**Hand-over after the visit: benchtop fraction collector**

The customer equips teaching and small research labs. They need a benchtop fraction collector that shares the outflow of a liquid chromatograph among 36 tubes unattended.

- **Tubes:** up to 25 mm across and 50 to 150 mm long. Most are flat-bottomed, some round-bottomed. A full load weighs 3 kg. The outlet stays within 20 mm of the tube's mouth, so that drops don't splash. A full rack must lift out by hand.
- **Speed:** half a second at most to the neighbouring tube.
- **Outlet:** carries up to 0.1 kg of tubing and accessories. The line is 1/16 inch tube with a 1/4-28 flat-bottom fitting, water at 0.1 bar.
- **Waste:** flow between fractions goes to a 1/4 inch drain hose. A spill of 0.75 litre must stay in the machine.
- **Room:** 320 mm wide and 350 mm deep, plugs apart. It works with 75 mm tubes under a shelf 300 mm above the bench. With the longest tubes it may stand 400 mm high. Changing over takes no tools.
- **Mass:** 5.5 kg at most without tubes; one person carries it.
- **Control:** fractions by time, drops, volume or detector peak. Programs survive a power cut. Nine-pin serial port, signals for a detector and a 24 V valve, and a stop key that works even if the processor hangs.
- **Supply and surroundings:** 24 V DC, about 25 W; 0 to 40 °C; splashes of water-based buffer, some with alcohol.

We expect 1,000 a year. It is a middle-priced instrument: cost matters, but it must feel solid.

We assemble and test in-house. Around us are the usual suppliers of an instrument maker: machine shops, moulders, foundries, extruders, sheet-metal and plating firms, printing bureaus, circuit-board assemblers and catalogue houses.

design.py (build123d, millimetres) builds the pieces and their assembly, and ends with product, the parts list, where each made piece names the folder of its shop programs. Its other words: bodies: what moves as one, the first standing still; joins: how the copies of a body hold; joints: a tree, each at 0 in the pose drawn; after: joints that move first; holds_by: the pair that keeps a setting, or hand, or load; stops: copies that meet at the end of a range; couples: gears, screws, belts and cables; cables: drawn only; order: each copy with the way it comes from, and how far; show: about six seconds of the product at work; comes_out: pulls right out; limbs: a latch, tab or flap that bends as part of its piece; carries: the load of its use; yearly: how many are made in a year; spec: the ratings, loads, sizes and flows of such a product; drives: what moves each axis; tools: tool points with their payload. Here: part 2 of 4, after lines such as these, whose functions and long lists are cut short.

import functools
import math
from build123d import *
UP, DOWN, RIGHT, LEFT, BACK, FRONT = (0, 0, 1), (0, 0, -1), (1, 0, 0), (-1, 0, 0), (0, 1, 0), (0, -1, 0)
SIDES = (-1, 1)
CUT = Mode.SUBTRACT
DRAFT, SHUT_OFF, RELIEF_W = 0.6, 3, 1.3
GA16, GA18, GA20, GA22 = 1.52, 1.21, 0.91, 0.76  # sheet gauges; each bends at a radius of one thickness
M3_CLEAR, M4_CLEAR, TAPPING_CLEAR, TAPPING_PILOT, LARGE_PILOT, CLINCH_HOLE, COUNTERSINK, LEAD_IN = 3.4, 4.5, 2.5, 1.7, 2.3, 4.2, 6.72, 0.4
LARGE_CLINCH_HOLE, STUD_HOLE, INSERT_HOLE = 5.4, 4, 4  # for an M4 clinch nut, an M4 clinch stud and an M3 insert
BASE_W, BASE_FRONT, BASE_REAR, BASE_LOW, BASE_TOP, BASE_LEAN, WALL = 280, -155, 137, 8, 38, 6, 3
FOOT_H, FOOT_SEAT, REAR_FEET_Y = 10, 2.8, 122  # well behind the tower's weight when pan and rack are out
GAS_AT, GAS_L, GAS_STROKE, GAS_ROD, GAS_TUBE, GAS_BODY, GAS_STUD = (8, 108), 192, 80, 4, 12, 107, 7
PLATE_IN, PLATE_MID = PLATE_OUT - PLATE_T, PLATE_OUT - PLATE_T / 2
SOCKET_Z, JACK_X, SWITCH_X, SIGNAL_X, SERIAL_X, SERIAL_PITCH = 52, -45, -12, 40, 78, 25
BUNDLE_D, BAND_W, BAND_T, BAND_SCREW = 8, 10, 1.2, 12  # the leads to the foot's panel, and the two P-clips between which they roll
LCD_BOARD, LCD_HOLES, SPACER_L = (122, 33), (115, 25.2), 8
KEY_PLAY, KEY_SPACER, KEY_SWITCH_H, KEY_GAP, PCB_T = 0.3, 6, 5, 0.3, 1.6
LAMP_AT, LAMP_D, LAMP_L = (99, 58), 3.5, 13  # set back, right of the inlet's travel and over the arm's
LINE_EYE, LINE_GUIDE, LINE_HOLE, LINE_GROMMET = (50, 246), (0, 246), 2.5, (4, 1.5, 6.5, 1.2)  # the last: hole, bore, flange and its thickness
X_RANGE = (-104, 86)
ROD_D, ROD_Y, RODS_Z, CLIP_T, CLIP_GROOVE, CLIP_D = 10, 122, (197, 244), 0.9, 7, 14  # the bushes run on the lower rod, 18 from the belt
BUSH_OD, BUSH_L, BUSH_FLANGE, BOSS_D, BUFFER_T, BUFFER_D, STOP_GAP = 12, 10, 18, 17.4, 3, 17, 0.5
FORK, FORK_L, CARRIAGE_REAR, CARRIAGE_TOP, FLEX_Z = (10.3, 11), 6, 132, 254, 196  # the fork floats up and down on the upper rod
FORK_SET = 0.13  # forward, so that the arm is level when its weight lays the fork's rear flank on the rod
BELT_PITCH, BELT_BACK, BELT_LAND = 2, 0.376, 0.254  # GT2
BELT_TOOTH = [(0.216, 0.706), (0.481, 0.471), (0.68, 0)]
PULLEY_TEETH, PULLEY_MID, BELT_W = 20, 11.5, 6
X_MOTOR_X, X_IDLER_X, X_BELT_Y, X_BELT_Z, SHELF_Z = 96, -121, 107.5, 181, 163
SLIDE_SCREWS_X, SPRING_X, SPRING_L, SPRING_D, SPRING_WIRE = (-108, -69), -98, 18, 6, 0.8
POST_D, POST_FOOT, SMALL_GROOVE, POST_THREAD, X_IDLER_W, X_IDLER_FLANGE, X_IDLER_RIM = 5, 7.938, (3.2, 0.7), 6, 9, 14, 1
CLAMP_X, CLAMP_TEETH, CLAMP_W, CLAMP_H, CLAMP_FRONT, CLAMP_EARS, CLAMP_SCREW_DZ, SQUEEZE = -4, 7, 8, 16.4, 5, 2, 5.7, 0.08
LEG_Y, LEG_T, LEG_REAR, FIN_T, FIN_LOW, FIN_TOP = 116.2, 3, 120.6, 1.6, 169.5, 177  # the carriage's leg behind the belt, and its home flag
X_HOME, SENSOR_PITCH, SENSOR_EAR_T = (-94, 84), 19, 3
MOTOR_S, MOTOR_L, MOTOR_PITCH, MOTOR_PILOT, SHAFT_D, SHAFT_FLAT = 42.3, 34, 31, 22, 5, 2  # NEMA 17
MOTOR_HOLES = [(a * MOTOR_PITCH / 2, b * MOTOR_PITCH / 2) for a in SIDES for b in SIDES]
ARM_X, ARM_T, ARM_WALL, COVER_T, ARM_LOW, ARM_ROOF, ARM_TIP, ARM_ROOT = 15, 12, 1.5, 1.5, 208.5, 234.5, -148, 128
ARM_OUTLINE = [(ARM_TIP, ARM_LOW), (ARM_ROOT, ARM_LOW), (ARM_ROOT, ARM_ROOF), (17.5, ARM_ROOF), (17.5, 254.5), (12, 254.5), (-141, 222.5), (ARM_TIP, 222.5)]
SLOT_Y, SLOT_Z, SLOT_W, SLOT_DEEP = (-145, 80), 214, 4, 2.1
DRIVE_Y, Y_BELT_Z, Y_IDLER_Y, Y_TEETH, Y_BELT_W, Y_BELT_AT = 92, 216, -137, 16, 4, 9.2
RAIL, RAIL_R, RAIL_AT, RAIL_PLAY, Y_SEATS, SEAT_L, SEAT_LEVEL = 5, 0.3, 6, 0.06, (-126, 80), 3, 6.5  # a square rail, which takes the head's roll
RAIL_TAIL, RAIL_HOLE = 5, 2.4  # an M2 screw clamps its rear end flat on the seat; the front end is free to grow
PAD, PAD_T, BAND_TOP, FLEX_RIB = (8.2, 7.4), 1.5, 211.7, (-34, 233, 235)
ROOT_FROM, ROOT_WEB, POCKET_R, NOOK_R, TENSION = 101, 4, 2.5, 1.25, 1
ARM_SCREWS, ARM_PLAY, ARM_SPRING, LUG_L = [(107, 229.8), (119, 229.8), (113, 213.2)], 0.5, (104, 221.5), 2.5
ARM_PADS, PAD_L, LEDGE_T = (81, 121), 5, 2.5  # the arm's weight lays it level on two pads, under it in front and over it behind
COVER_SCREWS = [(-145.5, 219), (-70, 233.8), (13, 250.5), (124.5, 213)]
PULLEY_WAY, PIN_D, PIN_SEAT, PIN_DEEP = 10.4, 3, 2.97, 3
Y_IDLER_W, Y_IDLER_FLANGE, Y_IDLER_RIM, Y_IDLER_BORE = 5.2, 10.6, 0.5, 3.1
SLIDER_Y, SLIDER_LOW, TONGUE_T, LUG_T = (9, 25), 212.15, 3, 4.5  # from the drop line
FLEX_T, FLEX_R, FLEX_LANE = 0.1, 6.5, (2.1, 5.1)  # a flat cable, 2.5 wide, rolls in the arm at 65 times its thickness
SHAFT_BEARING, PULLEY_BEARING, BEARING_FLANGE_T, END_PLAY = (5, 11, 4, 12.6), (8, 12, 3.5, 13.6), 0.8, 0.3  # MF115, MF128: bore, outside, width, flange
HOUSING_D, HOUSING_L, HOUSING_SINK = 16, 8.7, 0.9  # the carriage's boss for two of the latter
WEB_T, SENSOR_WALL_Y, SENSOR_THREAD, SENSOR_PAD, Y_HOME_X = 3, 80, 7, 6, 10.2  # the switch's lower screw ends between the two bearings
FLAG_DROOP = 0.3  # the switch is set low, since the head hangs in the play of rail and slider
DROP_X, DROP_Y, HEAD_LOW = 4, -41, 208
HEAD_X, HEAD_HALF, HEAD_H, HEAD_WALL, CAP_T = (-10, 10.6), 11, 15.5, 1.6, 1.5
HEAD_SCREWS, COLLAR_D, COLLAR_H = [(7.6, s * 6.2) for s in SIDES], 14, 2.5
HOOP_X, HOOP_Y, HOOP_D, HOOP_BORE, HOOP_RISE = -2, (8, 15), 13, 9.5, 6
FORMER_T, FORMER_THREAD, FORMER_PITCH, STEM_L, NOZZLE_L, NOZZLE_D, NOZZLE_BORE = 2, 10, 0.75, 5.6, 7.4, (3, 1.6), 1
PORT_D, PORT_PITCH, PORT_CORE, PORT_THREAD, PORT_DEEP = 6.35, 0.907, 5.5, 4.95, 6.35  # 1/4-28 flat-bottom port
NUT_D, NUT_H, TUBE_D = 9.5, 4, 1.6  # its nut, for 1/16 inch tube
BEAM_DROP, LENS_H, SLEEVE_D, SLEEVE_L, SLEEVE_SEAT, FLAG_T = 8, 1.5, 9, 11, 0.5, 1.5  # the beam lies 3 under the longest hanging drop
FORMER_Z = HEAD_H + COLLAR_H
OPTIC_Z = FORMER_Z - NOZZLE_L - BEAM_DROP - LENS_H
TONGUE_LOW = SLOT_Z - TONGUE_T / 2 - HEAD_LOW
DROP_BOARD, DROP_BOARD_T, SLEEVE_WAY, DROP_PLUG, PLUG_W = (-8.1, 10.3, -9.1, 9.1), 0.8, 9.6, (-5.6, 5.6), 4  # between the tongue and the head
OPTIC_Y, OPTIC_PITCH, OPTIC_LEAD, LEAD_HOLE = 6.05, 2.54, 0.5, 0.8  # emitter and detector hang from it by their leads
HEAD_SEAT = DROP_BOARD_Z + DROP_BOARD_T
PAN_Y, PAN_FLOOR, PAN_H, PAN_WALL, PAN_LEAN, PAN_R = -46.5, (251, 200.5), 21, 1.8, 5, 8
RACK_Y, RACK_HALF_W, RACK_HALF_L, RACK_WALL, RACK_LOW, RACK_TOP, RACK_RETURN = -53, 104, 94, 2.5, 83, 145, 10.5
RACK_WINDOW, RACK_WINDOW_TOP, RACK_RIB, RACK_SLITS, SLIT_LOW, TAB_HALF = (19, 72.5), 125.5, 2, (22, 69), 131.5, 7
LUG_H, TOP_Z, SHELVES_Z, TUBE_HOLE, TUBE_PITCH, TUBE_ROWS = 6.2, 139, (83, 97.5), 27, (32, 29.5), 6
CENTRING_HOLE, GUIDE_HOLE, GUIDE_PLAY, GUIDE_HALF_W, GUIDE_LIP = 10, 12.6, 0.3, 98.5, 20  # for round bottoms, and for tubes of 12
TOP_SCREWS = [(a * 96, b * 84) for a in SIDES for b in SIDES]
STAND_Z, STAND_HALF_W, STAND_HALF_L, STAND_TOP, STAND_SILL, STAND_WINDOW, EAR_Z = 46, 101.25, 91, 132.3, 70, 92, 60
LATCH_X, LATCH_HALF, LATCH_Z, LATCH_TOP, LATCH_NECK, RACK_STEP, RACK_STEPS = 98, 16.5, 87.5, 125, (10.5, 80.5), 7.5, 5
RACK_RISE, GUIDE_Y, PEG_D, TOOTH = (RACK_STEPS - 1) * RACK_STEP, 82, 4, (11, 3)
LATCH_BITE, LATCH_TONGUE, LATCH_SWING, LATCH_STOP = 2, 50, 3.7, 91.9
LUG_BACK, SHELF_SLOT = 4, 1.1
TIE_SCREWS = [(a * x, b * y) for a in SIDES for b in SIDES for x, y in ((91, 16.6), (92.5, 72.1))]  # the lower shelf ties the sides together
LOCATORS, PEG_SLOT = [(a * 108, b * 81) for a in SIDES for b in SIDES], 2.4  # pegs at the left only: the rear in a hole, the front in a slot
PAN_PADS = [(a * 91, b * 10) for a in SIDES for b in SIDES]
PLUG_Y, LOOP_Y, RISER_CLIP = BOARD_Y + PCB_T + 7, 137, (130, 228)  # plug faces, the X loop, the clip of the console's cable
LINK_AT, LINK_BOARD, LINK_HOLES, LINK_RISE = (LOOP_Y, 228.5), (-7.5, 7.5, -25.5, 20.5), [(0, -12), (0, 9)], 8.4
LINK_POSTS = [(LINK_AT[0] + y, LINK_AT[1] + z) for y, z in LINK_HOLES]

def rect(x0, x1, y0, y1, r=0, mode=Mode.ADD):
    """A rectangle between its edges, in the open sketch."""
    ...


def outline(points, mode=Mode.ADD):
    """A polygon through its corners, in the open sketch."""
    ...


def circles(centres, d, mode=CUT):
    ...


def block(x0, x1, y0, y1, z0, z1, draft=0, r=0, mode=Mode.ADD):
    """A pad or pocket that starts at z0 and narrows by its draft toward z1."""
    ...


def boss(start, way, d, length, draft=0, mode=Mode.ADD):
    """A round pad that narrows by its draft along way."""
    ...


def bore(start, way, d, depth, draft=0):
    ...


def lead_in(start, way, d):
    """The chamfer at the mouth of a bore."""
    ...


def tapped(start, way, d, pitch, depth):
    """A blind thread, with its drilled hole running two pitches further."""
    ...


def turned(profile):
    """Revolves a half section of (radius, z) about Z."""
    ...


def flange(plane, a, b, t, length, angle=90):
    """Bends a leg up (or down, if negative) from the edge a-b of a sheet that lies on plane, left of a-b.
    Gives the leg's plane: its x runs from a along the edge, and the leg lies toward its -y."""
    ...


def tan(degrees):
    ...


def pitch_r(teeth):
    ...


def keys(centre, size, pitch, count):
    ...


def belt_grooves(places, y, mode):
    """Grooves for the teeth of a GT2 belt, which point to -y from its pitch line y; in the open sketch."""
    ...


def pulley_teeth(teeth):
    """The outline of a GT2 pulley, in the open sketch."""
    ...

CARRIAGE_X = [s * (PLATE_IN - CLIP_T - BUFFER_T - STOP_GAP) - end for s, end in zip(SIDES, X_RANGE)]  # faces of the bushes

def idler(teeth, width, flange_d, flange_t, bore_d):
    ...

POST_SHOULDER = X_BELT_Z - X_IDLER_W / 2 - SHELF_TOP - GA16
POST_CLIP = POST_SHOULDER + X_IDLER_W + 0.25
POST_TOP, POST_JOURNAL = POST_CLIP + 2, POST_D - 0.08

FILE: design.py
def make_idler_post():
    r, foot, root, over = POST_JOURNAL / 2, POST_FOOT / 2, SMALL_GROOVE[0] / 2, POST_CLIP + SMALL_GROOVE[1]
    with BuildPart() as post:
        turned([(0, 0), (foot, 0), (foot, POST_SHOULDER), (r, POST_SHOULDER), (r, POST_CLIP), (root, POST_CLIP), (root, over), (r, over),
                (r, POST_TOP - 0.4), (r - 0.4, POST_TOP), (0, POST_TOP)])
        tapped((0, 0, 0), UP, 3, 0.5, POST_THREAD)
    return post.part


def make_tension_spring():
    with BuildPart() as spring:
        boss((0, 0, 0), UP, SPRING_D, SPRING_L)
        bore((0, 0, 0), UP, SPRING_D - 2 * SPRING_WIRE, SPRING_L)
    return spring.part


CLAMP_Y, CLAMP_HALF = X_BELT_Y + pitch_r(PULLEY_TEETH), CLAMP_TEETH * BELT_PITCH / 2  # on the pitch line of the belt's rear run
CLAMP_SCREWS = [(0, s * CLAMP_SCREW_DZ) for s in SIDES]


def make_belt_clamp():
    """A toothed jaw inside the belt's loop; z points to the belt's back. Its ears stop short of the carriage's leg, so its screws squeeze the belt."""
    half_w, half_h, land, parting = CLAMP_W / 2, CLAMP_H / 2, SQUEEZE - BELT_LAND, -CLAMP_EARS
    with BuildPart() as clamp:
        for end in (-CLAMP_FRONT, CLAMP_EARS):
            block(-half_w, half_w, -half_h, half_h, parting, end, DRAFT, 1)
        block(-half_w, half_w, -BELT_W / 2 - 0.2, BELT_W / 2 + 0.2, CLAMP_EARS, land, mode=CUT)
        with BuildSketch(Plane.XZ):  # the wings pass between the pulleys' flanges
            outline([(s * x, z) for s in SIDES for x, z in ((half_w - 1, parting - 1.6), (CLAMP_HALF + 0.4, parting), (CLAMP_HALF + 0.4, land))[::s]])
        extrude(amount=BELT_W / 2, both=True)
        with BuildSketch(Plane.XZ):
            belt_grooves([x for x, _ in keys((0, 0), None, BELT_PITCH, CLAMP_TEETH)], 0, Mode.ADD)
        extrude(amount=BELT_W / 2 + 0.2, both=True, mode=CUT)
        for x, y in CLAMP_SCREWS:
            bore((x, y, -CLAMP_FRONT), UP, TAPPING_CLEAR, CLAMP_FRONT + CLAMP_EARS)
    return clamp.part


LEG_SCREWS = [(X_BELT_Z + z, CLAMP_X + x - ARM_X) for x, z in CLAMP_SCREWS]
BELT_EDGES, SEAT_FROM = (X_BELT_Z - BELT_W / 2, X_BELT_Z + BELT_W / 2), CLAMP_X + CLAMP_HALF - ARM_X  # the belt's seat is as long as the jaw
PULLEY_ROOM = (CLAMP_Y - 2, LEG_Y + 0.2, *BELT_EDGES, SEAT_FROM, 0)  # beside it, the leg passes clear behind the motor's pulley
Y_HOME_Z = HEAD_LOW + HEAD_H - FLAG_T / 2 - FLAG_DROOP
SENSOR_SCREWS_Z = [Y_HOME_Z + s * SENSOR_PITCH / 2 for s in SIDES]
CARRIAGE_BORES = [((ROD_Y, RODS_Z[0]), BUSH_OD, CARRIAGE_X[1] - 1 - ARM_X, CARRIAGE_X[0] + 1 - ARM_X),
                  ((DRIVE_Y, Y_BELT_Z), PULLEY_BEARING[1] - 0.03, -HOUSING_SINK, -HOUSING_L)]  # centre, size, right and left end
SPRING_LEVEL, LUG_Y = ROOT_WEB / 2, ARM_SPRING[0] + SPRING_L


@functools.cache
def carriage_moulding():
    """Drawn in side view; z = 0 is the face that carries the arm."""
    (low, high), (_, _, right, left) = RODS_Z, CARRIAGE_BORES[0]
    wall, rear, fin, leg_low, leg_end = SENSOR_WALL_Y, CARRIAGE_REAR, X_HOME[1], X_BELT_Z - CLAMP_H / 2, CLAMP_X - CLAMP_HALF - ARM_X
    with BuildPart() as carriage:
        with BuildSketch(Plane.XY.offset(-WEB_T)):
            outline([(wall, FIN_TOP), (fin + 4, FIN_TOP), (98, 189), (LEG_Y, 189), (LEG_Y, leg_low), (LEG_REAR, leg_low), (rear, 190), (rear, FLEX_Z), (LOOP_Y + 4.5, FLEX_Z),
                     (LOOP_Y + 4.5, high - 4), (126, CARRIAGE_TOP), (116, CARRIAGE_TOP), (101, 236.5), (wall, 236.5)])
            rect(fin - FIN_T / 2, fin + FIN_T / 2, FIN_LOW, FIN_TOP)
        extrude(amount=WEB_T, taper=DRAFT)
        block(fin - FIN_T / 2, fin + FIN_T / 2, FIN_LOW, FIN_TOP + 8, -WEB_T, X_HOME[0] - 2 - X_RANGE[0] - ARM_X, DRAFT)  # the flag cuts the beam 2 mm before the end
        boss((ROD_Y, low, -WEB_T), DOWN, BOSS_D, -WEB_T - left, DRAFT)
        boss((ROD_Y, low, 0), UP, BOSS_D, right, DRAFT)
        boss((ROD_Y, high, -WEB_T), DOWN, BOSS_D, FORK_L - WEB_T, DRAFT)
        boss((DRIVE_Y, Y_BELT_Z, -WEB_T), DOWN, HOUSING_D, HOUSING_L - WEB_T, DRAFT)
        block(LEG_Y, LEG_Y + LEG_T, leg_low, X_BELT_Z + 5, -WEB_T, leg_end, DRAFT)  # the leg, with a land for each of the clamp's screws
        for (z, x), rise in zip(LEG_SCREWS, (2.5, 6)):
            block(LEG_Y, LEG_REAR, z - 2.5, z + rise, -WEB_T, x - 3, DRAFT)
        seat = CLAMP_Y + BELT_BACK - CLAMP_HALF * tan(DRAFT)  # of the belt's back; the jaw rocks to suit its draft
        block(seat, LEG_Y + 1, *BELT_EDGES, SEAT_FROM, leg_end, DRAFT)
        block(*PULLEY_ROOM, -SHUT_OFF, mode=CUT)
        block(wall, wall + 2.5, 204, 236.5, -WEB_T, -12, DRAFT)  # wall for the home switch, with a pad for each of its screws
        for z in SENSOR_SCREWS_Z:
            block(wall + 1, wall + SENSOR_THREAD + 2, z - SENSOR_PAD / 2, z + SENSOR_PAD / 2, -WEB_T, -HOUSING_L, DRAFT)
        block(ROD_Y - 1, ROD_Y + 1, low + 7, high - 7, -WEB_T, -9, DRAFT)
        block(wall + 1, 117, 232.5, 234.5, -WEB_T, -7.5, DRAFT)
        block(wall + 1, 115, 204, 206, -WEB_T, -9, DRAFT)
        for y, z in ARM_SCREWS:
            boss((y, z, -WEB_T), DOWN, 8, 4.5, DRAFT)
            bore((y, z, 0), DOWN, 4, 5)
            bore((y, z, 0), DOWN, M3_CLEAR, 8)
        for s, face, pad, (y0, y1) in zip(SIDES, (ARM_LOW, ARM_ROOF), ARM_PADS, ((ARM_PADS[0], 112), (106, ARM_PADS[1] + PAD_L))):
            back = face + s * (ARM_PLAY + LEDGE_T)  # the arm's root slides between two ledges, each with its pad
            block(y0, y1, face + s * ARM_PLAY, back, 0, ROOT_WEB, DRAFT)
            block(pad, pad + PAD_L, face, back, 0, ROOT_WEB, DRAFT)
        bore((ARM_SPRING[0] - TENSION, ARM_SPRING[1], SPRING_LEVEL), RIGHT, SPRING_D + 0.2, SPRING_L + TENSION)  # cradle and lug of the spring that pushes it forward
        block(LUG_Y, LUG_Y + LUG_L, ARM_SPRING[1] - 2.9, ARM_SPRING[1] + 2.9, 0, SPRING_LEVEL + SPRING_D / 2, DRAFT)
        block(LOOP_Y - 4, LOOP_Y + 4, FLEX_Z + 0.2, FLEX_Z + 2.7, 0, LINK_RISE, DRAFT)  # the flat cable is taped under this
        for y, z in LINK_POSTS:  # posts of the carriage board
            boss((y, z, 0), UP, 5.2, LINK_RISE, DRAFT)
            bore((y, z, LINK_RISE), DOWN, TAPPING_PILOT + 0.1, LINK_RISE + 0.5, DRAFT)
        bore((DRIVE_Y, Y_BELT_Z, 0), DOWN, PULLEY_BEARING[3] + 0.3, HOUSING_SINK)
        for centre, d, start, end in CARRIAGE_BORES:
            bore((*centre, start), DOWN, d - 0.3, start - end, DRAFT)
        for level, grow, deep, draft in ((-FORK_L, 2 * FORK_L * tan(DRAFT), FORK_L, DRAFT), (-FORK_L, 1.2, 0.6, 45)):
            with BuildSketch(Plane.XY.offset(level)), Locations((ROD_Y - FORK_SET, high)):
                SlotOverall(FORK[1] + grow, FORK[0] + grow, rotation=90)
            extrude(amount=deep, taper=draft, mode=CUT)
    return carriage.part


def make_carriage():
    with BuildPart() as carriage:
        add(carriage_moulding())
        for centre, d, start, end in CARRIAGE_BORES:
            bore((*centre, start), DOWN, d, start - end)
            lead_in((*centre, start), DOWN, d)
            lead_in((*centre, end), UP, d)
        for z, x in LEG_SCREWS:
            bore((LEG_Y, z, x), RIGHT, TAPPING_PILOT, LEG_REAR - LEG_Y)
        for z in SENSOR_SCREWS_Z:
            start = Vector(SENSOR_WALL_Y, z, Y_HOME_X - ARM_X)
            bore(start, RIGHT, LARGE_PILOT, SENSOR_THREAD)
            bore(start + (SENSOR_THREAD, 0, 0), RIGHT, LARGE_PILOT, 0.66, 59)  # the drill's point
    return carriage.part


# ---------------------------------------------------------------- Y axis
SHAFT_HALF, SHAFT_GROOVE = PLATE_IN + SHAFT_BEARING[2], PLATE_IN - BEARING_FLANGE_T - END_PLAY / 2  # its ends, and its grooves' outer walls


def make_flatted_shaft():  # with its clips off, it slides out through either bearing to free the belts
    r, root, inner = SHAFT_D / 2, SMALL_GROOVE[0] / 2, SHAFT_GROOVE - SMALL_GROOVE[1]
    end = [(r, inner), (root, inner), (root, SHAFT_GROOVE), (r, SHAFT_GROOVE), (r, SHAFT_HALF - 0.4), (r - 0.4, SHAFT_HALF), (0, SHAFT_HALF)]
    with BuildPart() as shaft:
        turned([*[(x, -z) for x, z in end[::-1]], *end])
        for s in SIDES:
            block(-r, r, s * SHAFT_FLAT, s * (r + 1), -SHAFT_HALF, SHAFT_HALF, mode=CUT)
    return shaft.part


TEETH_TO, DRIVING_L = Y_BELT_AT + Y_BELT_W / 2 + 0.3, 6.5  # from the arm's left face


def make_sliding_pulley():
    """Its journal is pressed into two ball bearings in the carriage; the flatted shaft slides through it.
    It has no flange, so that belt and arm slip on and off over it; the idler's flanges and the cover guide the belt."""
    shoulder, end, straight = BEARING_FLANGE_T - HOUSING_SINK, -HOUSING_L - BEARING_FLANGE_T, TEETH_TO - Y_BELT_W - 1
    with BuildPart() as pulley:
        with BuildSketch(Plane.XY.offset(straight), mode=Mode.PRIVATE) as teeth:
            pulley_teeth(Y_TEETH)
        extrude(teeth.sketch, TEETH_TO - straight, dir=UP)
        extrude(teeth.sketch, straight - shoulder, dir=DOWN, taper=0.8)  # draft, clear of the belt
        boss((0, 0, shoulder), DOWN, PULLEY_BEARING[0] + 0.04, shoulder - end)
        chamfer(pulley.edges().group_by(Axis.Z)[0], LEAD_IN)
        with BuildSketch():
            Circle(SHAFT_D / 2 + 0.15)
            Rectangle(2 * SHAFT_D, 2 * SHAFT_FLAT + 0.2, mode=Mode.INTERSECT)
        extrude(amount=DRIVING_L, mode=CUT)  # only this length drives
        bore((0, 0, end), UP, SHAFT_D + 0.7, -end, DRAFT)
        bore((0, 0, TEETH_TO), DOWN, SHAFT_D + 0.6, TEETH_TO - DRIVING_L, DRAFT)
    return pulley.part


def arm_outline():
    with BuildSketch() as side:
        outline(ARM_OUTLINE)
        fillet(side.vertices().filter_by(lambda v: (v.X, v.Y) == ARM_OUTLINE[3]), 4.8)
        fillet(side.vertices().filter_by(lambda v: (v.X, v.Y) == ARM_OUTLINE[6]), 6)
        fillet(side.vertices().filter_by(lambda v: (v.X, v.Y) in ARM_OUTLINE[:3] + ARM_OUTLINE[4:5] + ARM_OUTLINE[7:]), 0.8)
    return side.sketch


def arm_pocket(islands=()):
    """The room in the arm at one level: the outline less wall, screw bosses and islands, with the cutter's corners."""
    with BuildSketch() as pocket:
        add(arm_outline())
        offset(amount=-ARM_WALL)
        rect(ARM_TIP, Y_IDLER_Y - 6.3, 200, 240, mode=CUT)
        circles(COVER_SCREWS[1:], 5.6)
        rect(FLEX_RIB[0], 24, *FLEX_RIB[1:], mode=CUT)  # the flat cable rolls under this rib
        for island in islands:
            rect(*island, mode=CUT)
        offset(amount=-POCKET_R)
        offset(amount=POCKET_R)
    return pocket.sketch


RAIL_L, RAIL_LOW = SEAT_L + Y_SEATS[1] - Y_SEATS[0] + RAIL_TAIL, RAIL_AT - RAIL / 2
RAIL_SCREW = (Y_SEATS[1] + RAIL_TAIL / 2, Y_BELT_Z)
RAIL_BED = (Y_SEATS[0] - SEAT_L - 1.4, Y_SEATS[1] + RAIL_TAIL + 2, Y_BELT_Z - RAIL / 2 - 0.05, Y_BELT_Z + RAIL / 2 + 0.05)
ARM_NOOKS = [(y, y - s * 5, BAND_TOP, BAND_TOP + 5) for s, y in zip(SIDES, Y_SEATS)]  # tighter corners, for the buffers
ARM_NOTCH, NOTCH_DEEP, COVER_THREAD = (226, 231), 3, 5
ARM_SEATS = [(ARM_TIP, Y_SEATS[0], 200, 240), (Y_SEATS[1], Y_SEATS[1] + RAIL_TAIL + 0.5, 200, 240), (*Y_SEATS, 200, BAND_TOP)]  # the last stiffens the edge under the slot
ARM_LEVELS = [(SEAT_LEVEL, []), (ROOT_WEB, ARM_SEATS), (ARM_WALL, [*ARM_SEATS, (ROOT_FROM, ARM_ROOT, 200, 240)])]
ARM_SLOTS = [([(DRIVE_Y, Y_BELT_Z)], PULLEY_WAY), (ARM_SCREWS, M3_CLEAR)]
SPRING_WAY = [(ARM_SPRING[0], end, ARM_SPRING[1] - SPRING_D / 2 - room, ARM_SPRING[1] + SPRING_D / 2 + room)  # a window, widened at the end that the spring presses on
              for end, room in ((LUG_Y + LUG_L + TENSION + 0.5, 0.3), (ARM_SPRING[0] + 3, 1.4))]


@functools.cache
def make_arm():
    with BuildPart() as arm:
        extrude(arm_outline(), ARM_T)
        for level, islands in ARM_LEVELS:
            extrude(Pos(0, 0, level) * arm_pocket(islands), ARM_T, mode=CUT)
        block(*RAIL_BED, RAIL_LOW, ARM_T, r=NOOK_R, mode=CUT)
        bore((*RAIL_SCREW, 0), UP, 2, RAIL_LOW)  # tapped M2 right through; the carriage covers it
        for nook in ARM_NOOKS:
            block(*nook, ARM_WALL, SEAT_LEVEL, r=NOOK_R, mode=CUT)
        block(ARM_ROOT - 4, ARM_ROOT + 1, *ARM_NOTCH, ARM_T - NOTCH_DEEP, ARM_T, mode=CUT)  # cable way
        with BuildSketch():
            rect(*SLOT_Y, SLOT_Z - SLOT_W / 2, SLOT_Z + SLOT_W / 2, 1.7)
        extrude(amount=SLOT_DEEP, mode=CUT)
        with BuildSketch():  # its spring slides the arm forward on these and tightens its belt; then the screws lock it
            for centres, d in ARM_SLOTS:
                with Locations(*centres):
                    SlotOverall(d + 2 * TENSION, d)
            for way in SPRING_WAY:
                rect(*way, NOOK_R)
        extrude(amount=ROOT_WEB, mode=CUT)
        bore((Y_IDLER_Y, Y_BELT_Z, SEAT_LEVEL), DOWN, PIN_SEAT, PIN_DEEP)
        bore((Y_IDLER_Y, Y_BELT_Z, SEAT_LEVEL), DOWN, PIN_D - 0.2, PIN_DEEP + 0.55)
        bore((*LINE_GUIDE, 0), UP, LINE_HOLE, ARM_WALL)  # the liquid line passes through the shoulder
        lead_in((*LINE_GUIDE, 0), UP, LINE_HOLE)
        for y, z in COVER_SCREWS:
            tapped((y, z, ARM_T), DOWN, 2, 0.4, COVER_THREAD)
    return arm.part


def make_arm_cover():
    y, z = ARM_SPRING
    with BuildPart() as cover:
        extrude(arm_outline(), COVER_T)
        boss((Y_SEATS[0] - SEAT_L / 2 - 0.3, Y_BELT_Z, 0), DOWN, 3, ARM_T - RAIL_LOW - RAIL, 2)  # keeps the rail's front end in its seat
        block(y + 3, y + SPRING_L - 3, z - 0.6, z + 0.6, 0, SPRING_LEVEL + SPRING_D / 2 + 0.3 - ARM_T, DRAFT)  # keeps the spring in its cradle
        with BuildSketch():  # fixed at the tip; the slots let it grow on the aluminium
            circles(COVER_SCREWS[:1], 2.4, Mode.ADD)
            with Locations(*COVER_SCREWS[1:]):
                SlotOverall(3.6, 2.4)
            circles(ARM_SCREWS, 4.5, Mode.ADD)  # a key reaches the screws to tighten the belt again
            circles([LINE_GUIDE], LINE_GROMMET[0], Mode.ADD)
        extrude(amount=COVER_T, mode=CUT)
        bore((Y_IDLER_Y, Y_BELT_Z, 0), UP, PIN_D + 0.2, COVER_T)
        bore((DRIVE_Y, Y_BELT_Z, 0), UP, SHAFT_D + 2 * TENSION + 0.4, COVER_T)
    return cover.part


def make_y_rail():
    with BuildPart() as rail:
        block(-RAIL / 2, RAIL / 2, -RAIL / 2, RAIL / 2, 0, RAIL_L, r=RAIL_R)
        bore((RAIL / 2, 0, RAIL_L - RAIL_TAIL / 2), LEFT, RAIL_HOLE, RAIL)
    return rail.part


def make_y_buffer():
    with BuildPart() as buffer:
        with BuildSketch():
            RectangleRounded(*PAD, 1)
            RectangleRounded(RAIL - 0.2, RAIL - 0.2, RAIL_R, mode=CUT)
        extrude(amount=PAD_T)
    return buffer.part


def make_y_idler():
    return idler(Y_TEETH, Y_IDLER_W, Y_IDLER_FLANGE, Y_IDLER_RIM, Y_IDLER_BORE)


SLIDER_FACE, LANE_Z = ARM_WALL + 0.3, FLEX_RIB[1] - 2 * FLEX_R - 2 * FLEX_T
RAIL_MOUTH = 7.4  # the lead-in reaches the square hole's corners

def slider_moulding():
    """Drawn in side view from the drop line and the rail; z = 0 is the arm's left face."""
    (y0, y1), line, slot = SLIDER_Y, pitch_r(Y_TEETH), SLOT_Z - Y_BELT_Z
    face, tip, teeth = SLIDER_FACE, DROP_X + 5 - ARM_X, range(y0, y1 + 1, BELT_PITCH)
    with BuildPart() as slider:
        block(y0, y1, SLIDER_LOW - Y_BELT_Z, line + 2.1, face, ARM_T - 0.3, DRAFT)
        block(y0 + LUG_T, y1 - LUG_T, -6, RAIL / 2 + 0.3, ARM_T, RAIL_LOW - 0.2, DRAFT, mode=CUT)  # leaves two lugs for the rail
        block(y0 - 1, y1 + 1, LANE_Z - Y_BELT_Z, 10, FLEX_LANE[1] + 0.3, face, -DRAFT, mode=CUT)  # the flat cable lies here, and goes down to the tongue
        block(y0 + 1, y0 + 5, slot + TONGUE_T / 2, 10, face, face + 0.6, mode=CUT)
        with BuildSketch(Plane.XY.offset(Y_BELT_AT - Y_BELT_W / 2 - 0.1)):  # a rib behind each tooth of the endless belt presses it home in its groove
            rect(y0 - 1, y1 + 1, line - BELT_LAND, line + BELT_BACK + 0.45)
            belt_grooves(teeth, line, Mode.ADD)
            circles([(y, line + BELT_BACK + 0.45 - SQUEEZE / 2) for y in teeth], 0.9)
        extrude(amount=ARM_T, mode=CUT)
        with BuildSketch(Plane.XZ.offset(-slot)):  # the tongue, clear of the slot's edges
            outline([(-9, tip), (9, tip), (18, -0.3), (y1 - 1, -0.3), (y1 - 1, face), (-9, face)])
        extrude(amount=TONGUE_T / 2, both=True)
    return slider.part


def make_slider():
    (y0, y1), half = SLIDER_Y, (RAIL + RAIL_PLAY) / 2
    with BuildPart() as slider:
        add(slider_moulding())
        block(y0, y1, -half, half, RAIL_AT - half, RAIL_AT + half, mode=CUT)
        bore((y1, 0, RAIL_AT), LEFT, RAIL_MOUTH, (RAIL_MOUTH - RAIL) / 2, 45)
        for x, y in HEAD_SCREWS:
            bore((y, SLOT_Z - Y_BELT_Z - TONGUE_T / 2, DROP_X + x - ARM_X), BACK, TAPPING_CLEAR, TONGUE_T)
    return slider.part


# ---------------------------------------------------------------- head
def head_moulding():
    (x0, x1), h, w = HEAD_X, HEAD_HALF, HEAD_WALL
    seat, ceiling, flag = HEAD_SEAT, HEAD_H - w, Y_HOME_X - DROP_X
    with BuildPart() as head:
        block(x0, x1, -h, h, HEAD_H, 0, DRAFT, 0.8)
        block(x0 + w, x1 - w, w - h, h - w, 0, ceiling, DRAFT, mode=CUT)
        block(4.6, x1 + 1, w - h, h + 1, 0, seat, mode=CUT)  # way in for the tongue
        block(DROP_PLUG[0] - PLUG_W / 2, DROP_PLUG[0] + PLUG_W / 2, h - w - 1, h + 1, 0, seat + 1.2, DRAFT, mode=CUT)  # and for the flat cable
        boss((0, 0, HEAD_H), UP, COLLAR_D, COLLAR_H)
        boss((0, 0, ceiling), DOWN, FORMER_THREAD + 2.6, ceiling - FORMER_Z + STEM_L)
        block(HOOP_X - HOOP_D / 2, flag + 2, h - 1, HOOP_Y[1], HEAD_H, HEAD_H - FLAG_T)
        block(flag - 2, flag + 2, h - 1, h + 10, HEAD_H, HEAD_H - FLAG_T)  # flag of the home switch
        with BuildPart():  # the hoop leads the inlet tube
            with BuildSketch(Plane.XZ.offset(-HOOP_Y[0])):
                circles([(HOOP_X, HEAD_H + HOOP_RISE)], HOOP_D - 0.2, Mode.ADD)
                outline([(HOOP_X + s * (HOOP_D / 2 + d), HEAD_H + z) for s, d, z in ((1, 0, 0), (1, -0.1, HOOP_RISE), (-1, -0.1, HOOP_RISE), (-1, 0, 0))])
                circles([(HOOP_X, HEAD_H + HOOP_RISE)], HOOP_BORE)
            extrude(amount=HOOP_Y[0] - HOOP_Y[1])
            block(x0, x1, *HOOP_Y, HEAD_H, HEAD_H + HOOP_D, DRAFT, mode=Mode.INTERSECT)
        for x, y in HEAD_SCREWS:
            boss((x, y, ceiling), DOWN, 5, ceiling - seat, DRAFT)
            bore((x, y, seat), UP, TAPPING_CLEAR, HEAD_H)
        bore((0, 0, FORMER_Z), DOWN, FORMER_THREAD - 1.1, STEM_L, DRAFT)
    return head.part


def make_head():
    with BuildPart() as head:
        add(head_moulding())
        bore((0, 0, FORMER_Z), DOWN, FORMER_THREAD, STEM_L)
    return head.part


def make_head_cap():
    (x0, x1), h = HEAD_X, HEAD_HALF - HEAD_WALL - 0.15
    with BuildPart() as cap:
        block(x0 + HEAD_WALL + 0.15, x1 - 0.3, -h, h, 0, CAP_T, r=0.5)
        for x, y in HEAD_SCREWS:
            boss((x, y, CAP_T), UP, 5, TONGUE_LOW - CAP_T)
            bore((x, y, TONGUE_LOW), DOWN, 3, 3)
            bore((x, y, 0), UP, 2.2, TONGUE_LOW)
        for s in SIDES:  # room for the emitter and detector
            block(-2.5, 2.5, s * (OPTIC_Y - 0.95), s * (OPTIC_Y + 1.05), CAP_T, OPTIC_Z - 0.3, mode=CUT)
        left, right = [DROP_PLUG[0] + s * (PLUG_W / 2 - 0.2) for s in SIDES]  # a tab shuts the flat cable's way from below
        block(left, right, h - 1, HEAD_HALF - 0.2, 0, CAP_T)
        block(left, right, h + 0.15, HEAD_HALF - 0.2, CAP_T, HEAD_SEAT - 0.2, DRAFT)
        bore((0, 0, CAP_T), DOWN, SLEEVE_D + 0.2, SLEEVE_SEAT)
        bore((0, 0, 0), UP, SLEEVE_D - 1.6, CAP_T)
    return cap.part


def make_drop_former():
    r, stem, relief, (root, tip) = COLLAR_D / 2, FORMER_THREAD / 2, FORMER_THREAD / 2 - 0.5, NOZZLE_D
    with BuildPart() as former:
        turned([(0, -NOZZLE_L), (tip / 2, -NOZZLE_L), (root / 2, -STEM_L), (relief, -STEM_L), (stem, 0.5 - STEM_L), (stem, -RELIEF_W), (relief, -RELIEF_W), (relief, 0), (r, 0),
                (r, FORMER_T - 0.3), (r - 0.3, FORMER_T), (0, FORMER_T)])
        bore((0, 0, FORMER_T), DOWN, PORT_D, PORT_THREAD)
        bore((0, 0, FORMER_T), DOWN, PORT_CORE, PORT_DEEP)
        bore((0, 0, FORMER_T), DOWN, NOZZLE_BORE, FORMER_T + NOZZLE_L)
    return former.part


# ---------------------------------------------------------------- pan and rack
def make_pan():
    (w, l), seat = PAN_FLOOR, EAR_Z - GA20 - BASE_TOP
    with BuildPart() as pan:
        block(-w / 2, w / 2, -l / 2, l / 2, 0, PAN_H, -PAN_LEAN, PAN_R)
        inset = PAN_WALL * (1 - tan(PAN_LEAN))
        block(inset - w / 2, w / 2 - inset, inset - l / 2, l / 2 - inset, PAN_WALL, PAN_H + 1, -PAN_LEAN, PAN_R - inset, CUT)
        for k, (x, y) in enumerate(LOCATORS):
            foot = (x, y + RACK_Y - PAN_Y)
            for d, high, mode in ((8.6, seat, Mode.ADD), (5, seat - 2, CUT)):
                with BuildSketch(), Locations(foot):
                    Circle(d / 2) if k else SlotCenterToCenter(PEG_SLOT, d, rotation=90)
                extrude(amount=high, taper=1.5, mode=mode)
            if x < 0:
                boss((*foot, seat), UP, PEG_D, 3, 8)
        for x, y in PAN_PADS:  # bear the stand's floor under its latch posts
            foot = (x, y + RACK_Y - PAN_Y, 0)
            boss(foot, UP, 10, STAND_Z - BASE_TOP, 1.5)
            bore(foot, UP, 6.4, STAND_Z - BASE_TOP - PAN_WALL, 1.5)
    return pan.part


def make_rack_stand():
    t, floor = GA20, Plane.XY.offset(STAND_Z)
    half_w, half_l, root = STAND_HALF_W - 2 * t, STAND_HALF_L - 2 * t, STAND_Z + 2 * t
    high, leg_l, post = STAND_TOP - root, half_l - RACK_WINDOW[1] - RACK_RIB - 0.8, LATCH_X - 2 * t
    with BuildPart() as stand:
        with BuildSketch(floor):
            rect(-half_w, half_w, -half_l, half_l)
            for s in SIDES:
                rect(s * post, s * 110, -LATCH_HALF, LATCH_HALF, mode=CUT)
                for e in SIDES:  # each post springs on a tongue of the floor
                    rect(s * (post - LATCH_TONGUE), s * 110, e * LATCH_HALF, e * (LATCH_HALF + 1), mode=CUT)
                    circles([(s * (post - LATCH_TONGUE), e * (LATCH_HALF + 3))], 6)
            circles(TIE_SCREWS, 5.2)  # ways for a screwdriver
        extrude(amount=t)
        for s in SIDES:
            wall = flange(floor, (s * half_w, s * half_l), (-s * half_w, s * half_l), t, high)
            ear = EAR_Z + t - root
            for a, b in (((0, -ear), (0, -high)), ((2 * half_w, -high), (2 * half_w, -ear))):  # corner posts with their ears
                leg = flange(wall, a, b, t, leg_l)
                edge = [(0, -2.5), (0, -leg_l)] if a[1] > b[1] else [(high - ear, -leg_l), (high - ear, -2.5)]
                flange(leg, *edge, t, 10, -90)
            flange(floor, (s * post, -s * LATCH_HALF), (s * post, s * LATCH_HALF), t, LATCH_TOP - root)
        with BuildSketch(Plane.XZ):
            rect(-STAND_WINDOW, STAND_WINDOW, STAND_SILL, STAND_TOP + 20, 8)
        extrude(amount=STAND_HALF_L, both=True, mode=CUT)
        for s in SIDES:  # the posts are narrower where they pass the sides' lugs
            block(-LATCH_X, LATCH_X, s * LATCH_NECK[0], s * LATCH_HALF, LATCH_NECK[1], LATCH_TOP, mode=CUT)
        for k in range(RACK_STEPS):
            low = LATCH_Z + k * RACK_STEP - TOOTH[1] / 2 - 0.2
            block(-LATCH_X, LATCH_X, -TOOTH[0] / 2 - 0.5, TOOTH[0] / 2 + 0.5, low, low + TOOTH[1] + 0.4, mode=CUT)
        with BuildSketch(Plane.YZ), Locations(*[(s * GUIDE_Y, LATCH_Z + RACK_RISE / 2) for s in SIDES]):  # slots that end the travel
            SlotCenterToCenter(RACK_RISE, PEG_D + 0.4, rotation=90)
        extrude(amount=STAND_HALF_W, both=True, mode=CUT)
        with BuildSketch(Plane.XY.offset(EAR_Z)):  # a hole and a slot at each side, so that it goes in either way round
            circles(LOCATORS[1:3], PEG_D + 0.4, Mode.ADD)
            with Locations(*LOCATORS[::3]):
                SlotCenterToCenter(PEG_SLOT, PEG_D + 0.4, rotation=90)
        extrude(amount=-t, mode=CUT)
    return stand.part


def rack_side_moulding():
    """Drawn in side view; z runs inward from the outer face."""
    (w0, w1), half, inner, floor = RACK_WINDOW, RACK_HALF_L, RACK_WALL, STAND_Z + GA20
    with BuildPart() as side:
        block(-half, half, RACK_LOW, RACK_TOP, 0, RACK_RETURN, DRAFT)
        fillet(side.edges().filter_by(Axis.Y).group_by(Axis.Z)[0], 4)
        with BuildSketch(Plane.XZ.offset(-RACK_TOP)):
            outline([(s * (half - inner + d), z) for s, d, z in ((1, -1, inner), (1, 0, inner + 1), (1, 0.1, RACK_RETURN), (-1, 0.1, RACK_RETURN), (-1, 0, inner + 1), (-1, -1, inner))])
        extrude(amount=RACK_TOP - RACK_LOW, mode=CUT)
        with BuildSketch():
            for s in SIDES:
                rect(s * w0, s * w1, RACK_LOW - 10, RACK_WINDOW_TOP, 5)
                for y in RACK_SLITS:
                    rect(s * y - 1, s * y + 1, SLIT_LOW, RACK_TOP + 1)
                rect(s * TAB_HALF - 1, s * TAB_HALF + 1, RACK_LOW - 1, RACK_LOW + 9.5)
        extrude(amount=inner, mode=CUT)
        for s in SIDES:
            block(s * (w0 - RACK_RIB), s * w0, floor, TOP_Z, 0, RACK_RETURN, DRAFT)  # the legs straddle the stand's latch post
            block(s * w1, s * (w1 + RACK_RIB), RACK_LOW, RACK_WINDOW_TOP + RACK_RIB, 0, RACK_RETURN, DRAFT)
            for z in (RACK_WINDOW_TOP, SLIT_LOW - RACK_RIB):  # a channel over each window
                block(s * (w0 - 1), s * (w1 + 1), z, z + RACK_RIB, 0, RACK_RETURN - 0.5, DRAFT)
            block(s * (RACK_SLITS[0] + 1), s * (RACK_SLITS[1] - 1), TOP_Z + GA20 + 0.2, TOP_Z + 3, inner, inner + 2, DRAFT)
            block(s * (TOP_SCREWS[-1][1] - 2.4), s * (TOP_SCREWS[-1][1] + 2.4), TOP_Z - LUG_H, TOP_Z, inner, 11, DRAFT)
        for x, y in TIE_SCREWS[-4:]:  # lugs for the lower shelf; the outer ones stand back in the windows
            block(y - 2.4, y + 2.4, SHELVES_Z[0] + GA22, SHELVES_Z[0] + GA22 + LUG_H, inner if abs(y) < w0 else LUG_BACK, RACK_HALF_W - x + 2.5, DRAFT)
        with BuildSketch(Plane.YZ):  # slots for the shelves, with flared mouths
            for low in (SHELVES_Z[0] + GA22 - SHELF_SLOT, SHELVES_Z[1]):
                rect(low, low + SHELF_SLOT, RACK_HALF_W - 97.7, 20)
            outline([(SHELVES_Z[1] + z, RACK_RETURN + d) for z, d in ((0, -0.6), (SHELF_SLOT, -0.6), (SHELF_SLOT + 0.7, 0.1), (-0.7, 0.1))])
            outline([(SHELVES_Z[0] + z, RACK_RETURN + d) for z, d in ((0, -1.4), (0, 0.1), (-1.5, 0.1))])
        extrude(amount=80, both=True, mode=CUT)
        for s in SIDES:  # guide pins
            boss((s * GUIDE_Y, LATCH_Z + 0.1, inner), UP, PEG_D, RACK_HALF_W - STAND_HALF_W - inner + GA20 + 0.6, DRAFT)
        post, low = RACK_HALF_W - LATCH_X, LATCH_Z - TOOTH[1] / 2 - 0.2
        block(-TOOTH[0] / 2, TOOTH[0] / 2, low, low + TOOTH[1], inner, post + LATCH_BITE, DRAFT)  # a square tooth: the rack moves only with both posts pressed in
    return side.part


def make_rack_side():
    with BuildPart() as side:
        add(rack_side_moulding())
        for s in SIDES:
            bore((s * TOP_SCREWS[-1][1], TOP_Z, RACK_HALF_W - TOP_SCREWS[-1][0]), FRONT, TAPPING_PILOT, LUG_H)
        for x, y in TIE_SCREWS[-4:]:
            bore((y, SHELVES_Z[0] + GA22, RACK_HALF_W - x), BACK, TAPPING_PILOT, LUG_H)
    return side.part


def make_top_plate():
    with BuildPart() as plate:
        with BuildSketch():
            RectangleRounded(2 * (RACK_HALF_W - RACK_WALL - 0.3), 2 * (STAND_HALF_L - 1), 2)
            with GridLocations(*TUBE_PITCH, TUBE_ROWS, TUBE_ROWS):
                Circle(TUBE_HOLE / 2, mode=CUT)
            circles([(s * TUBE_PITCH[0], -TUBE_PITCH[1]) for s in SIDES], 2)
            circles(TOP_SCREWS, TAPPING_CLEAR + 0.2)
        extrude(amount=GA20)
    return plate.part


def make_guide_plate():
    """For slim tubes: it lies loose on the top plate, and its notched corners fit round that plate's screw heads."""
    x, y = [c - 4.2 / 2 - GUIDE_PLAY for c in TOP_SCREWS[-1]]
    with BuildPart() as plate:
        with BuildSketch():
            rect(-x, x, 1 - STAND_HALF_L, STAND_HALF_L - 1, 1.5)
            rect(-GUIDE_HALF_W, GUIDE_HALF_W, -y, y, 1.5)
            rect(-GUIDE_LIP, GUIDE_LIP, -RACK_HALF_L, RACK_HALF_L, 1.5)  # lips to lift it by
            with GridLocations(*TUBE_PITCH, TUBE_ROWS, TUBE_ROWS):
                Circle(GUIDE_HOLE / 2, mode=CUT)
        extrude(amount=GA22)
    return plate.part


def make_rack_shelf():
    w0, w1 = RACK_WINDOW
    with BuildPart() as shelf:
        with BuildSketch():
            RectangleRounded(2 * 97.5, 2 * (STAND_HALF_L - 2), 2)
            for s in SIDES:
                rect(-100, 100, s * (w0 + 0.3), s * (w1 - 0.3), 1)
                rect(s * LATCH_STOP, s * 110, -LATCH_NECK[0] - 0.7, LATCH_NECK[0] + 0.7, 1, CUT)  # room for the latch post to bend, and its stop
            circles(TIE_SCREWS, TAPPING_CLEAR)
            with GridLocations(*TUBE_PITCH, TUBE_ROWS, TUBE_ROWS):  # these centre round bottoms
                Circle(CENTRING_HOLE / 2, mode=CUT)
            with GridLocations(4 * TUBE_PITCH[0], 4 * TUBE_PITCH[1], 2, 2):
                Circle(1.75, mode=CUT)
        extrude(amount=GA22)
    return shelf.part


# ---------------------------------------------------------------- bought parts
def make_screw(d, length, head_d, head_h, kind="pan"):
    """kind: pan, button, cap, tapping or countersunk."""
    r, h = d / 2, head_d / 2
    tip = [(0, -length), (0.1 * d, -length), (r, 0.8 * d - length)] if kind == "tapping" else [(0, -length), (0.38 * d, -length), (r, 0.12 * d - length)]
    head = {"button": [(r, 0), (h, 0), (h, 0.25), (0.8 * h, 0.62 * head_h), (0.45 * h, head_h)], "countersunk": [(r, r - h), (h, 0)],
            "cap": [(r, 0), (h, 0), (h, 0.9 * head_h), (h - 0.25, head_h)]}
    head = head.get(kind, [(r, 0), (h, 0), (h, 0.45 * head_h), (0.85 * h, 0.8 * head_h), (0.6 * h, head_h)])
    with BuildPart() as screw:
        turned([*tip, *head, (0, head[-1][1])])
        with BuildSketch(Plane.XY.offset(head[-1][1])):
            if kind in ("button", "countersunk", "cap"):
                RegularPolygon(1.25 if kind == "cap" or d > 3 else 1, 6, major_radius=False)
            else:
                Rectangle(0.9 * d, 0.22 * d)
                Rectangle(0.22 * d, 0.9 * d)
        extrude(amount=-0.6 * head_h, mode=CUT)
    return screw.part


def make_ring(outer, inner, z0, z1):
    with BuildPart() as ring:
        turned([(inner / 2, z0), (outer / 2, z0), (outer / 2, z1), (inner / 2, z1)])
    return ring.part


def make_turned(profile):
    with BuildPart() as part:
        turned(profile)
    return part.part


def make_bush():
    r = ROD_D / 2 + 0.025  # as pressed in
    with BuildPart() as bush:
        turned([(r, 1 - BUSH_L), (BUSH_OD / 2 - 0.46, 1 - BUSH_L), (BUSH_OD / 2, 1.8 - BUSH_L), (BUSH_OD / 2, 0), (BUSH_FLANGE / 2, 0), (BUSH_FLANGE / 2, 1), (r + 0.3, 1), (r, 0.7)])
        fillet(bush.edges().filter_by(GeomType.CIRCLE).group_by(Axis.Z)[-1].sort_by(SortBy.RADIUS)[-1], 0.2)
    return bush.part


def make_bearing_outer(bore_d, outside, width, flange_d):
    r, inner, t = outside / 2, (0.6 * bore_d + 0.4 * outside) / 2, BEARING_FLANGE_T
    return make_turned([(inner + 0.05, 0), (flange_d / 2, 0), (flange_d / 2, t), (r, t), (r, width - 0.15), (r - 0.15, width), (inner + 0.05, width)])


def make_bearing_inner(bore_d, outside, width, _):
    return make_ring(0.6 * bore_d + 0.4 * outside, bore_d, 0, width)


def make_foot():
    with BuildPart() as foot:
        turned([(4.5, -FOOT_H), (8.5, -FOOT_H), (10, 0), (2.15, 0), (2.15, 1 - FOOT_SEAT), (5.3, 1 - FOOT_SEAT), (5.3, -FOOT_SEAT), (4.5, -FOOT_SEAT)])
        fillet(foot.edges().filter_by(GeomType.CIRCLE).group_by(Axis.Z)[0].sort_by(SortBy.RADIUS)[-1], 1.1)
    return foot.part


def make_spacer(length):
    with BuildPart() as spacer:
        turned([(1.5, 0), (2.8, 0), (3.245, 0.44), (3.245, length - 0.44), (2.8, length), (1.5, length)])
        with BuildSketch():
            RegularPolygon(5.5 / 2, 6, major_radius=False, rotation=30)
        extrude(amount=length, mode=Mode.INTERSECT)
    return spacer.part


def make_clinch_nut(d, shank, body, height):
    return make_turned([(d / 2, -0.9), (shank / 2, -0.9), (shank / 2, 0), (body / 2, 0), (body / 2, height), (d / 2, height)])


def make_clinch_stud():  # its head, which sinks flush into the sheet, is left out
    r = STUD_HOLE / 2
    return make_turned([(0, 0), (r, 0), (r, 9.5), (r - 0.45, 10), (0, 10)])


def make_gas_spring_tube():
    """z = 0 is the shoulder under its stud."""
    r, stud = GAS_TUBE / 2, GAS_ROD / 2
    with BuildPart() as tube:
        turned([(0, -GAS_BODY), (r - 1, -GAS_BODY), (r, 1 - GAS_BODY), (r, -1), (r - 1, 0), (stud, 0), (stud, GAS_STUD - 0.5), (stud - 0.5, GAS_STUD), (0, GAS_STUD)])
        with Locations((0, 0, 10 - GAS_BODY)):
            Torus(r + 0.6, 1.2, mode=CUT)  # the groove rolled in to hold the rod's guide
        bore((0, 0, -GAS_BODY), UP, GAS_ROD + 0.1, GAS_BODY - 6)
    return tube.part


def make_gas_spring_rod():
    r, length = GAS_ROD / 2, GAS_STUD + GAS_L - GAS_BODY + 18
    return make_turned([(0, 0), (r - 0.5, 0), (r, 0.5), (r, length), (0, length)])


def make_clinch_standoff():  # its hexagon head, which sinks flush into the sheet, is left out
    return make_turned([(0, 0), (CLINCH_HOLE / 2, 0), (CLINCH_HOLE / 2, SPACER_L), (1.5, SPACER_L), (1.5, SPACER_L - 4), (0, SPACER_L - 4)])


def make_dowel():
    r = PIN_D / 2
    return make_turned([(0, 0), (r - 0.3, 0), (r, 0.3), (r, 9.7), (r - 0.3, 10), (0, 10)])


def make_hexagon(flats, z0, z1, bore_d=0, stud=0):
    with BuildPart() as hexagon:
        with BuildSketch(Plane.XY.offset(z0)):
            RegularPolygon(flats / 2, 6, major_radius=False)
            if bore_d:
                Circle(bore_d / 2, mode=CUT)
        extrude(amount=z1 - z0)
        if stud:
            boss((0, 0, z0), DOWN, 3, stud)
            bore((0, 0, z1), DOWN, 2.8, 3.5)
    return hexagon.part


def make_e_clip(groove, outer, thick):
    with BuildPart() as clip:
        with BuildSketch():
            Circle(outer / 2)
            Circle(groove / 2, mode=CUT)
            outline([(0, 0.4 * groove), (outer, 0.65 * groove), (outer, -0.65 * groove), (0, -0.4 * groove)], CUT)
        extrude(amount=thick)
    return clip.part


def make_inlet_nut():
    """With its ferrule; z = 0 is the port's mouth."""
    bore_r, ferrule, stem, r, tip = TUBE_D / 2, PORT_CORE / 2 - 0.2, PORT_D / 2, NUT_D / 2, 0.5 - PORT_THREAD
    return make_turned([(bore_r, -PORT_DEEP), (ferrule, -PORT_DEEP), (ferrule, tip), (stem, tip + 0.3), (stem, 0.5), (r, 0.5), (r, NUT_H - 0.5), (r - 0.5, NUT_H), (bore_r, NUT_H)])


def make_run_lamp():
    r = LAMP_D / 2
    return make_turned([(0, -LAMP_L), (r, -LAMP_L), (r, 0), (r + 1, 0), (r + 1, 1.6), (0, 1.6)])


def motor_block(z0, z1):
    with BuildSketch(Plane.XY.offset(z0), mode=Mode.PRIVATE) as section:
        Rectangle(MOTOR_S, MOTOR_S)
        chamfer(section.vertices(), 4.5)
    extrude(section.sketch, z1 - z0)


def make_motor_caps():
    with BuildPart() as caps:
        motor_block(-8, 0)
        motor_block(-MOTOR_L, 9 - MOTOR_L)
        boss((0, 0, 0), UP, MOTOR_PILOT, 2)
        bore((0, 0, 2), DOWN, SHAFT_D + 0.2, 9)
        for x, y in MOTOR_HOLES:
            bore((x, y, 0), DOWN, 3, 5)
        block(-3, 3, -MOTOR_S / 2, 2 - MOTOR_S / 2, 3 - MOTOR_L, 7 - MOTOR_L, mode=CUT)  # where the leads come out
    return caps.part


def make_motor_stator():
    with BuildPart() as stator:
        motor_block(9 - MOTOR_L, -8)
    return stator.part


def make_motor_shaft():
    with BuildPart() as shaft:
        turned([(0, -6.8), (SHAFT_D / 2, -6.8), (SHAFT_D / 2, 23.7), (SHAFT_D / 2 - 0.3, 24), (0, 24)])
        block(-3, 3, SHAFT_FLAT, 3, 9, 24, mode=CUT)
    return shaft.part


def make_pulley():
    with BuildPart() as pulley:
        boss((0, 0, 0), UP, 16, PULLEY_MID - 3.5)
        with BuildSketch(Plane.XY.offset(PULLEY_MID - 3.5)):
            pulley_teeth(PULLEY_TEETH)
        extrude(amount=7)
        boss((0, 0, PULLEY_MID + 3.5), UP, 16, 1)
        bore((0, 0, 0), UP, SHAFT_D, 16)
        bore((0, 0, 3.5), BACK, 3, 8)
    return pulley.part


def make_grub_screw():
    with BuildPart() as screw:
        turned([(0, -5), (1, -5), (1.5, -4.5), (1.5, 0), (0, 0)])
        with BuildSketch():
            RegularPolygon(0.75, 6, major_radius=False)
        extrude(amount=-2, mode=CUT)
    return screw.part


def make_belt(teeth, centres, width):
    """A GT2 belt round two like pulleys, at the origin and at x = centres."""
    r, half = pitch_r(teeth), centres + teeth * BELT_PITCH / 2

    def point(s, inward):
        lap, s = divmod(s % (2 * half), half)
        turn = max(s - centres, 0) / r
        x, y = min(s, centres) + (r - inward) * math.sin(turn), (r - inward) * math.cos(turn)
        return (centres - x, -y) if lap else (x, y)

    tooth = [*[(-u, h) for u, h in BELT_TOOTH[::-1]], *BELT_TOOTH]
    inside = [point(k * BELT_PITCH + u, BELT_LAND + h) for k in range(round(2 * half / BELT_PITCH)) for u, h in tooth]
    with BuildSketch() as back, Locations((centres / 2, 0)):
        SlotCenterToCenter(centres, 2 * (r + BELT_BACK))
    with BuildPart() as belt:
        extrude(Pos(0, 0, -width / 2) * Face(back.face().outer_wire(), [Wire.make_polygon(inside)]), width, dir=UP)
    return belt.part


def make_home_switch():
    with BuildPart() as switch:
        block(-12.25, 12.25, -3.15, 3.15, 0, SENSOR_EAR_T, r=3)
        for s in SIDES:
            block(s * 1.55, s * 5.95, -3.15, 3.15, 0, 10.8)
            bore((s * SENSOR_PITCH / 2, 0, 0), UP, 3.3, SENSOR_EAR_T)
    return switch.part


def make_side_looker():
    with BuildPart() as optic:
        block(-2.2, 2.2, OPTIC_Y - 0.75, OPTIC_Y + 0.75, 0, 4.6)
        boss((0, OPTIC_Y - 0.75, LENS_H), FRONT, 1.6, 0.6, 30)
        for s in SIDES:  # leads, cropped over the board
            boss((s * OPTIC_PITCH / 2, OPTIC_Y, 4.6), UP, OPTIC_LEAD, HEAD_SEAT + 0.8 - OPTIC_Z - 4.6)
    return optic.part


def make_display():
    with BuildPart() as module:
        with BuildSketch():
            Rectangle(*LCD_BOARD)
            with GridLocations(*LCD_HOLES, 2, 2):
                Circle(1.75, mode=CUT)
        extrude(amount=-PCB_T)
        block(-53.5, 53.5, -11.5, 11.5, 0, 7.6)
        block(-49.5, 49.5, -7, 7, 7.6, 6.6, mode=CUT)
        block(-50, -8, -3, 16, -PCB_T, -8)  # I2C backpack with its plug
    return module.part


def make_power_switch():
    with BuildPart() as switch:
        block(-10.5, 10.5, -7.5, 7.5, 0, 2, r=1)
        block(-9.45, 9.45, -6.35, 6.35, 0, -12.5)
        with BuildSketch(Plane.XZ):
            outline([(-8.3, 2), (8.3, 2), (8.3, 5.5), (0, 2.6), (-8.3, 2.6)])
        extrude(amount=5.5, both=True)
        for s in SIDES:  # snap wedges and tabs
            with BuildSketch(Plane.XZ):
                outline([(s * 9.4, -GA18), (s * 10, -GA18 - 0.1), (s * 9.4, -8)])
            extrude(amount=3, both=True)
            block(s * 3.1, s * 3.9, -2.4, 2.4, -12.5, -20)
    return switch.part


def make_power_socket():
    with BuildPart() as socket:
        turned([(0, -14), (6, -14), (6, 0), (6.9, 0), (6.9, 1.5), (6.4, 2), (3.15, 2), (3.15, -8), (0, -8)])
        for s in SIDES:  # flats against turning
            block(-7, 7, s * 5.5, s * 7, 0, -14, mode=CUT)
    return socket.part


def make_power_contacts():
    with BuildPart() as contacts:
        boss((0, 0, -8), UP, 2.45, 9)
        fillet(contacts.edges().group_by(Axis.Z)[-1], 0.735)
        for y in (-4, 0, 4):
            block(-1.1, 1.1, y - 0.2, y + 0.2, -14, -18.5)
        bore((0, -5, -16.9), BACK, 1.23, 10)
    return contacts.part


def make_power_nut():
    with BuildPart() as nut:
        with BuildSketch(Plane.XY.offset(-2)):
            RegularPolygon(7, 6, major_radius=False, rotation=30)
            Circle(6.02, mode=CUT)
        extrude(amount=-4.3)
    return nut.part


SIGNAL_PINS = [(0, 0), *[place.position for place in PolarLocations(3.8, 7, start_angle=90 + 180 / 7)]]


def make_signal_socket():
    with BuildPart() as socket:
        turned([(6.6, -7.5), (8, -7.5), (8, -2.5), (9.5, -2.5), (9.5, 0), (8, 0), (8, 11.1), (7.6, 11.5), (6.6, 11.5)])
        block(-1.1, 1.1, 6, 7.2, 0, 12, mode=CUT)  # for the plug's key
    return socket.part


def make_signal_insert():
    with BuildPart() as insert:
        with BuildSketch(Plane.XY.offset(-7.5)):
            Circle(6.61)
            circles(SIGNAL_PINS, 0.98)
        extrude(amount=8.5)
    return insert.part


def make_signal_pins():
    with BuildPart() as pins:
        with Locations(*SIGNAL_PINS):
            add(make_turned([(0, -8), (0.32, -8), (0.32, -12), (0.5, -12), (0.5, 9.3), (0.3, 9.5), (0, 9.5)]))
    return pins.part


def make_serial_socket():
    with BuildPart() as socket:
        block(-15.4, 15.4, -6.25, 6.25, 0, -1, r=1)
        with BuildSketch() as shell:
            Trapezoid(17.4, 8, 80)
            fillet(shell.vertices(), 2)
        extrude(amount=6)
        block(-9.6, 9.6, -5.3, 5.3, -1, -5, r=2)
        for count, y in ((5, -1.42), (4, 1.42)):
            for x, _ in keys((0, 0), None, 2.77, count):
                bore((x, y, 6), DOWN, 1.2, 5)
                boss((x, y, -5), DOWN, 1.4, 4)
        for s in SIDES:
            boss((s * SERIAL_PITCH / 2, 0, -1), DOWN, 5, 3.5)
            bore((s * SERIAL_PITCH / 2, 0, 0), DOWN, 3, 4.5)
    return socket.part


def make_grommet(hole, bore_d, flange_d, flange_t):
    inner, waist, r, panel = bore_d / 2, hole / 2, flange_d / 2, 1.5
    with BuildPart() as grommet:
        turned([(inner, flange_t), (r, flange_t), (r, 0), (waist, 0), (waist, -panel), (r, -panel), (r, -panel - flange_t), (inner, -panel - flange_t)])
        fillet(grommet.edges().filter_by(GeomType.CIRCLE).filter_by(lambda e: e.radius > r - 0.1), 0.4 * flange_t)
    return grommet.part


BUNDLE_RISE, BAND_LEGS = BUNDLE_D / 2 + BAND_T, 2 * BAND_T + 0.2  # of the bundle's axis and of the clip's two legs


def make_p_clip():
    r, bend, upper, end = (BUNDLE_D + BAND_T) / 2, 1 + BAND_T / 2, BAND_LEGS - BAND_T / 2, BAND_SCREW + BAND_W / 2  # to the middle of the band
    fall = math.degrees(math.asin((BUNDLE_RISE - upper - bend) / (r + bend)))
    knee = (r + bend) * math.cos(math.radians(fall))
    with BuildPart() as band:
        with BuildLine(Plane.XZ) as path:
            Line((end, BAND_T / 2), (0, BAND_T / 2))
            CenterArc((0, BUNDLE_RISE), r, -90, -270 - fall)
            CenterArc((knee, upper + bend), bend, 180 - fall, 90 + fall)
            Line((knee, upper), (end, upper))
        with BuildSketch(Plane((end, 0, BAND_T / 2), x_dir=BACK, z_dir=LEFT)):
            Rectangle(BAND_W, BAND_T)
        sweep(path=path.line)
        bore((BAND_SCREW, 0, 0), UP, 4.4, BAND_LEGS)
        fillet(band.edges().filter_by(Axis.Z).group_by(Axis.X)[-1], 0.4 * BAND_W)
    return band.part
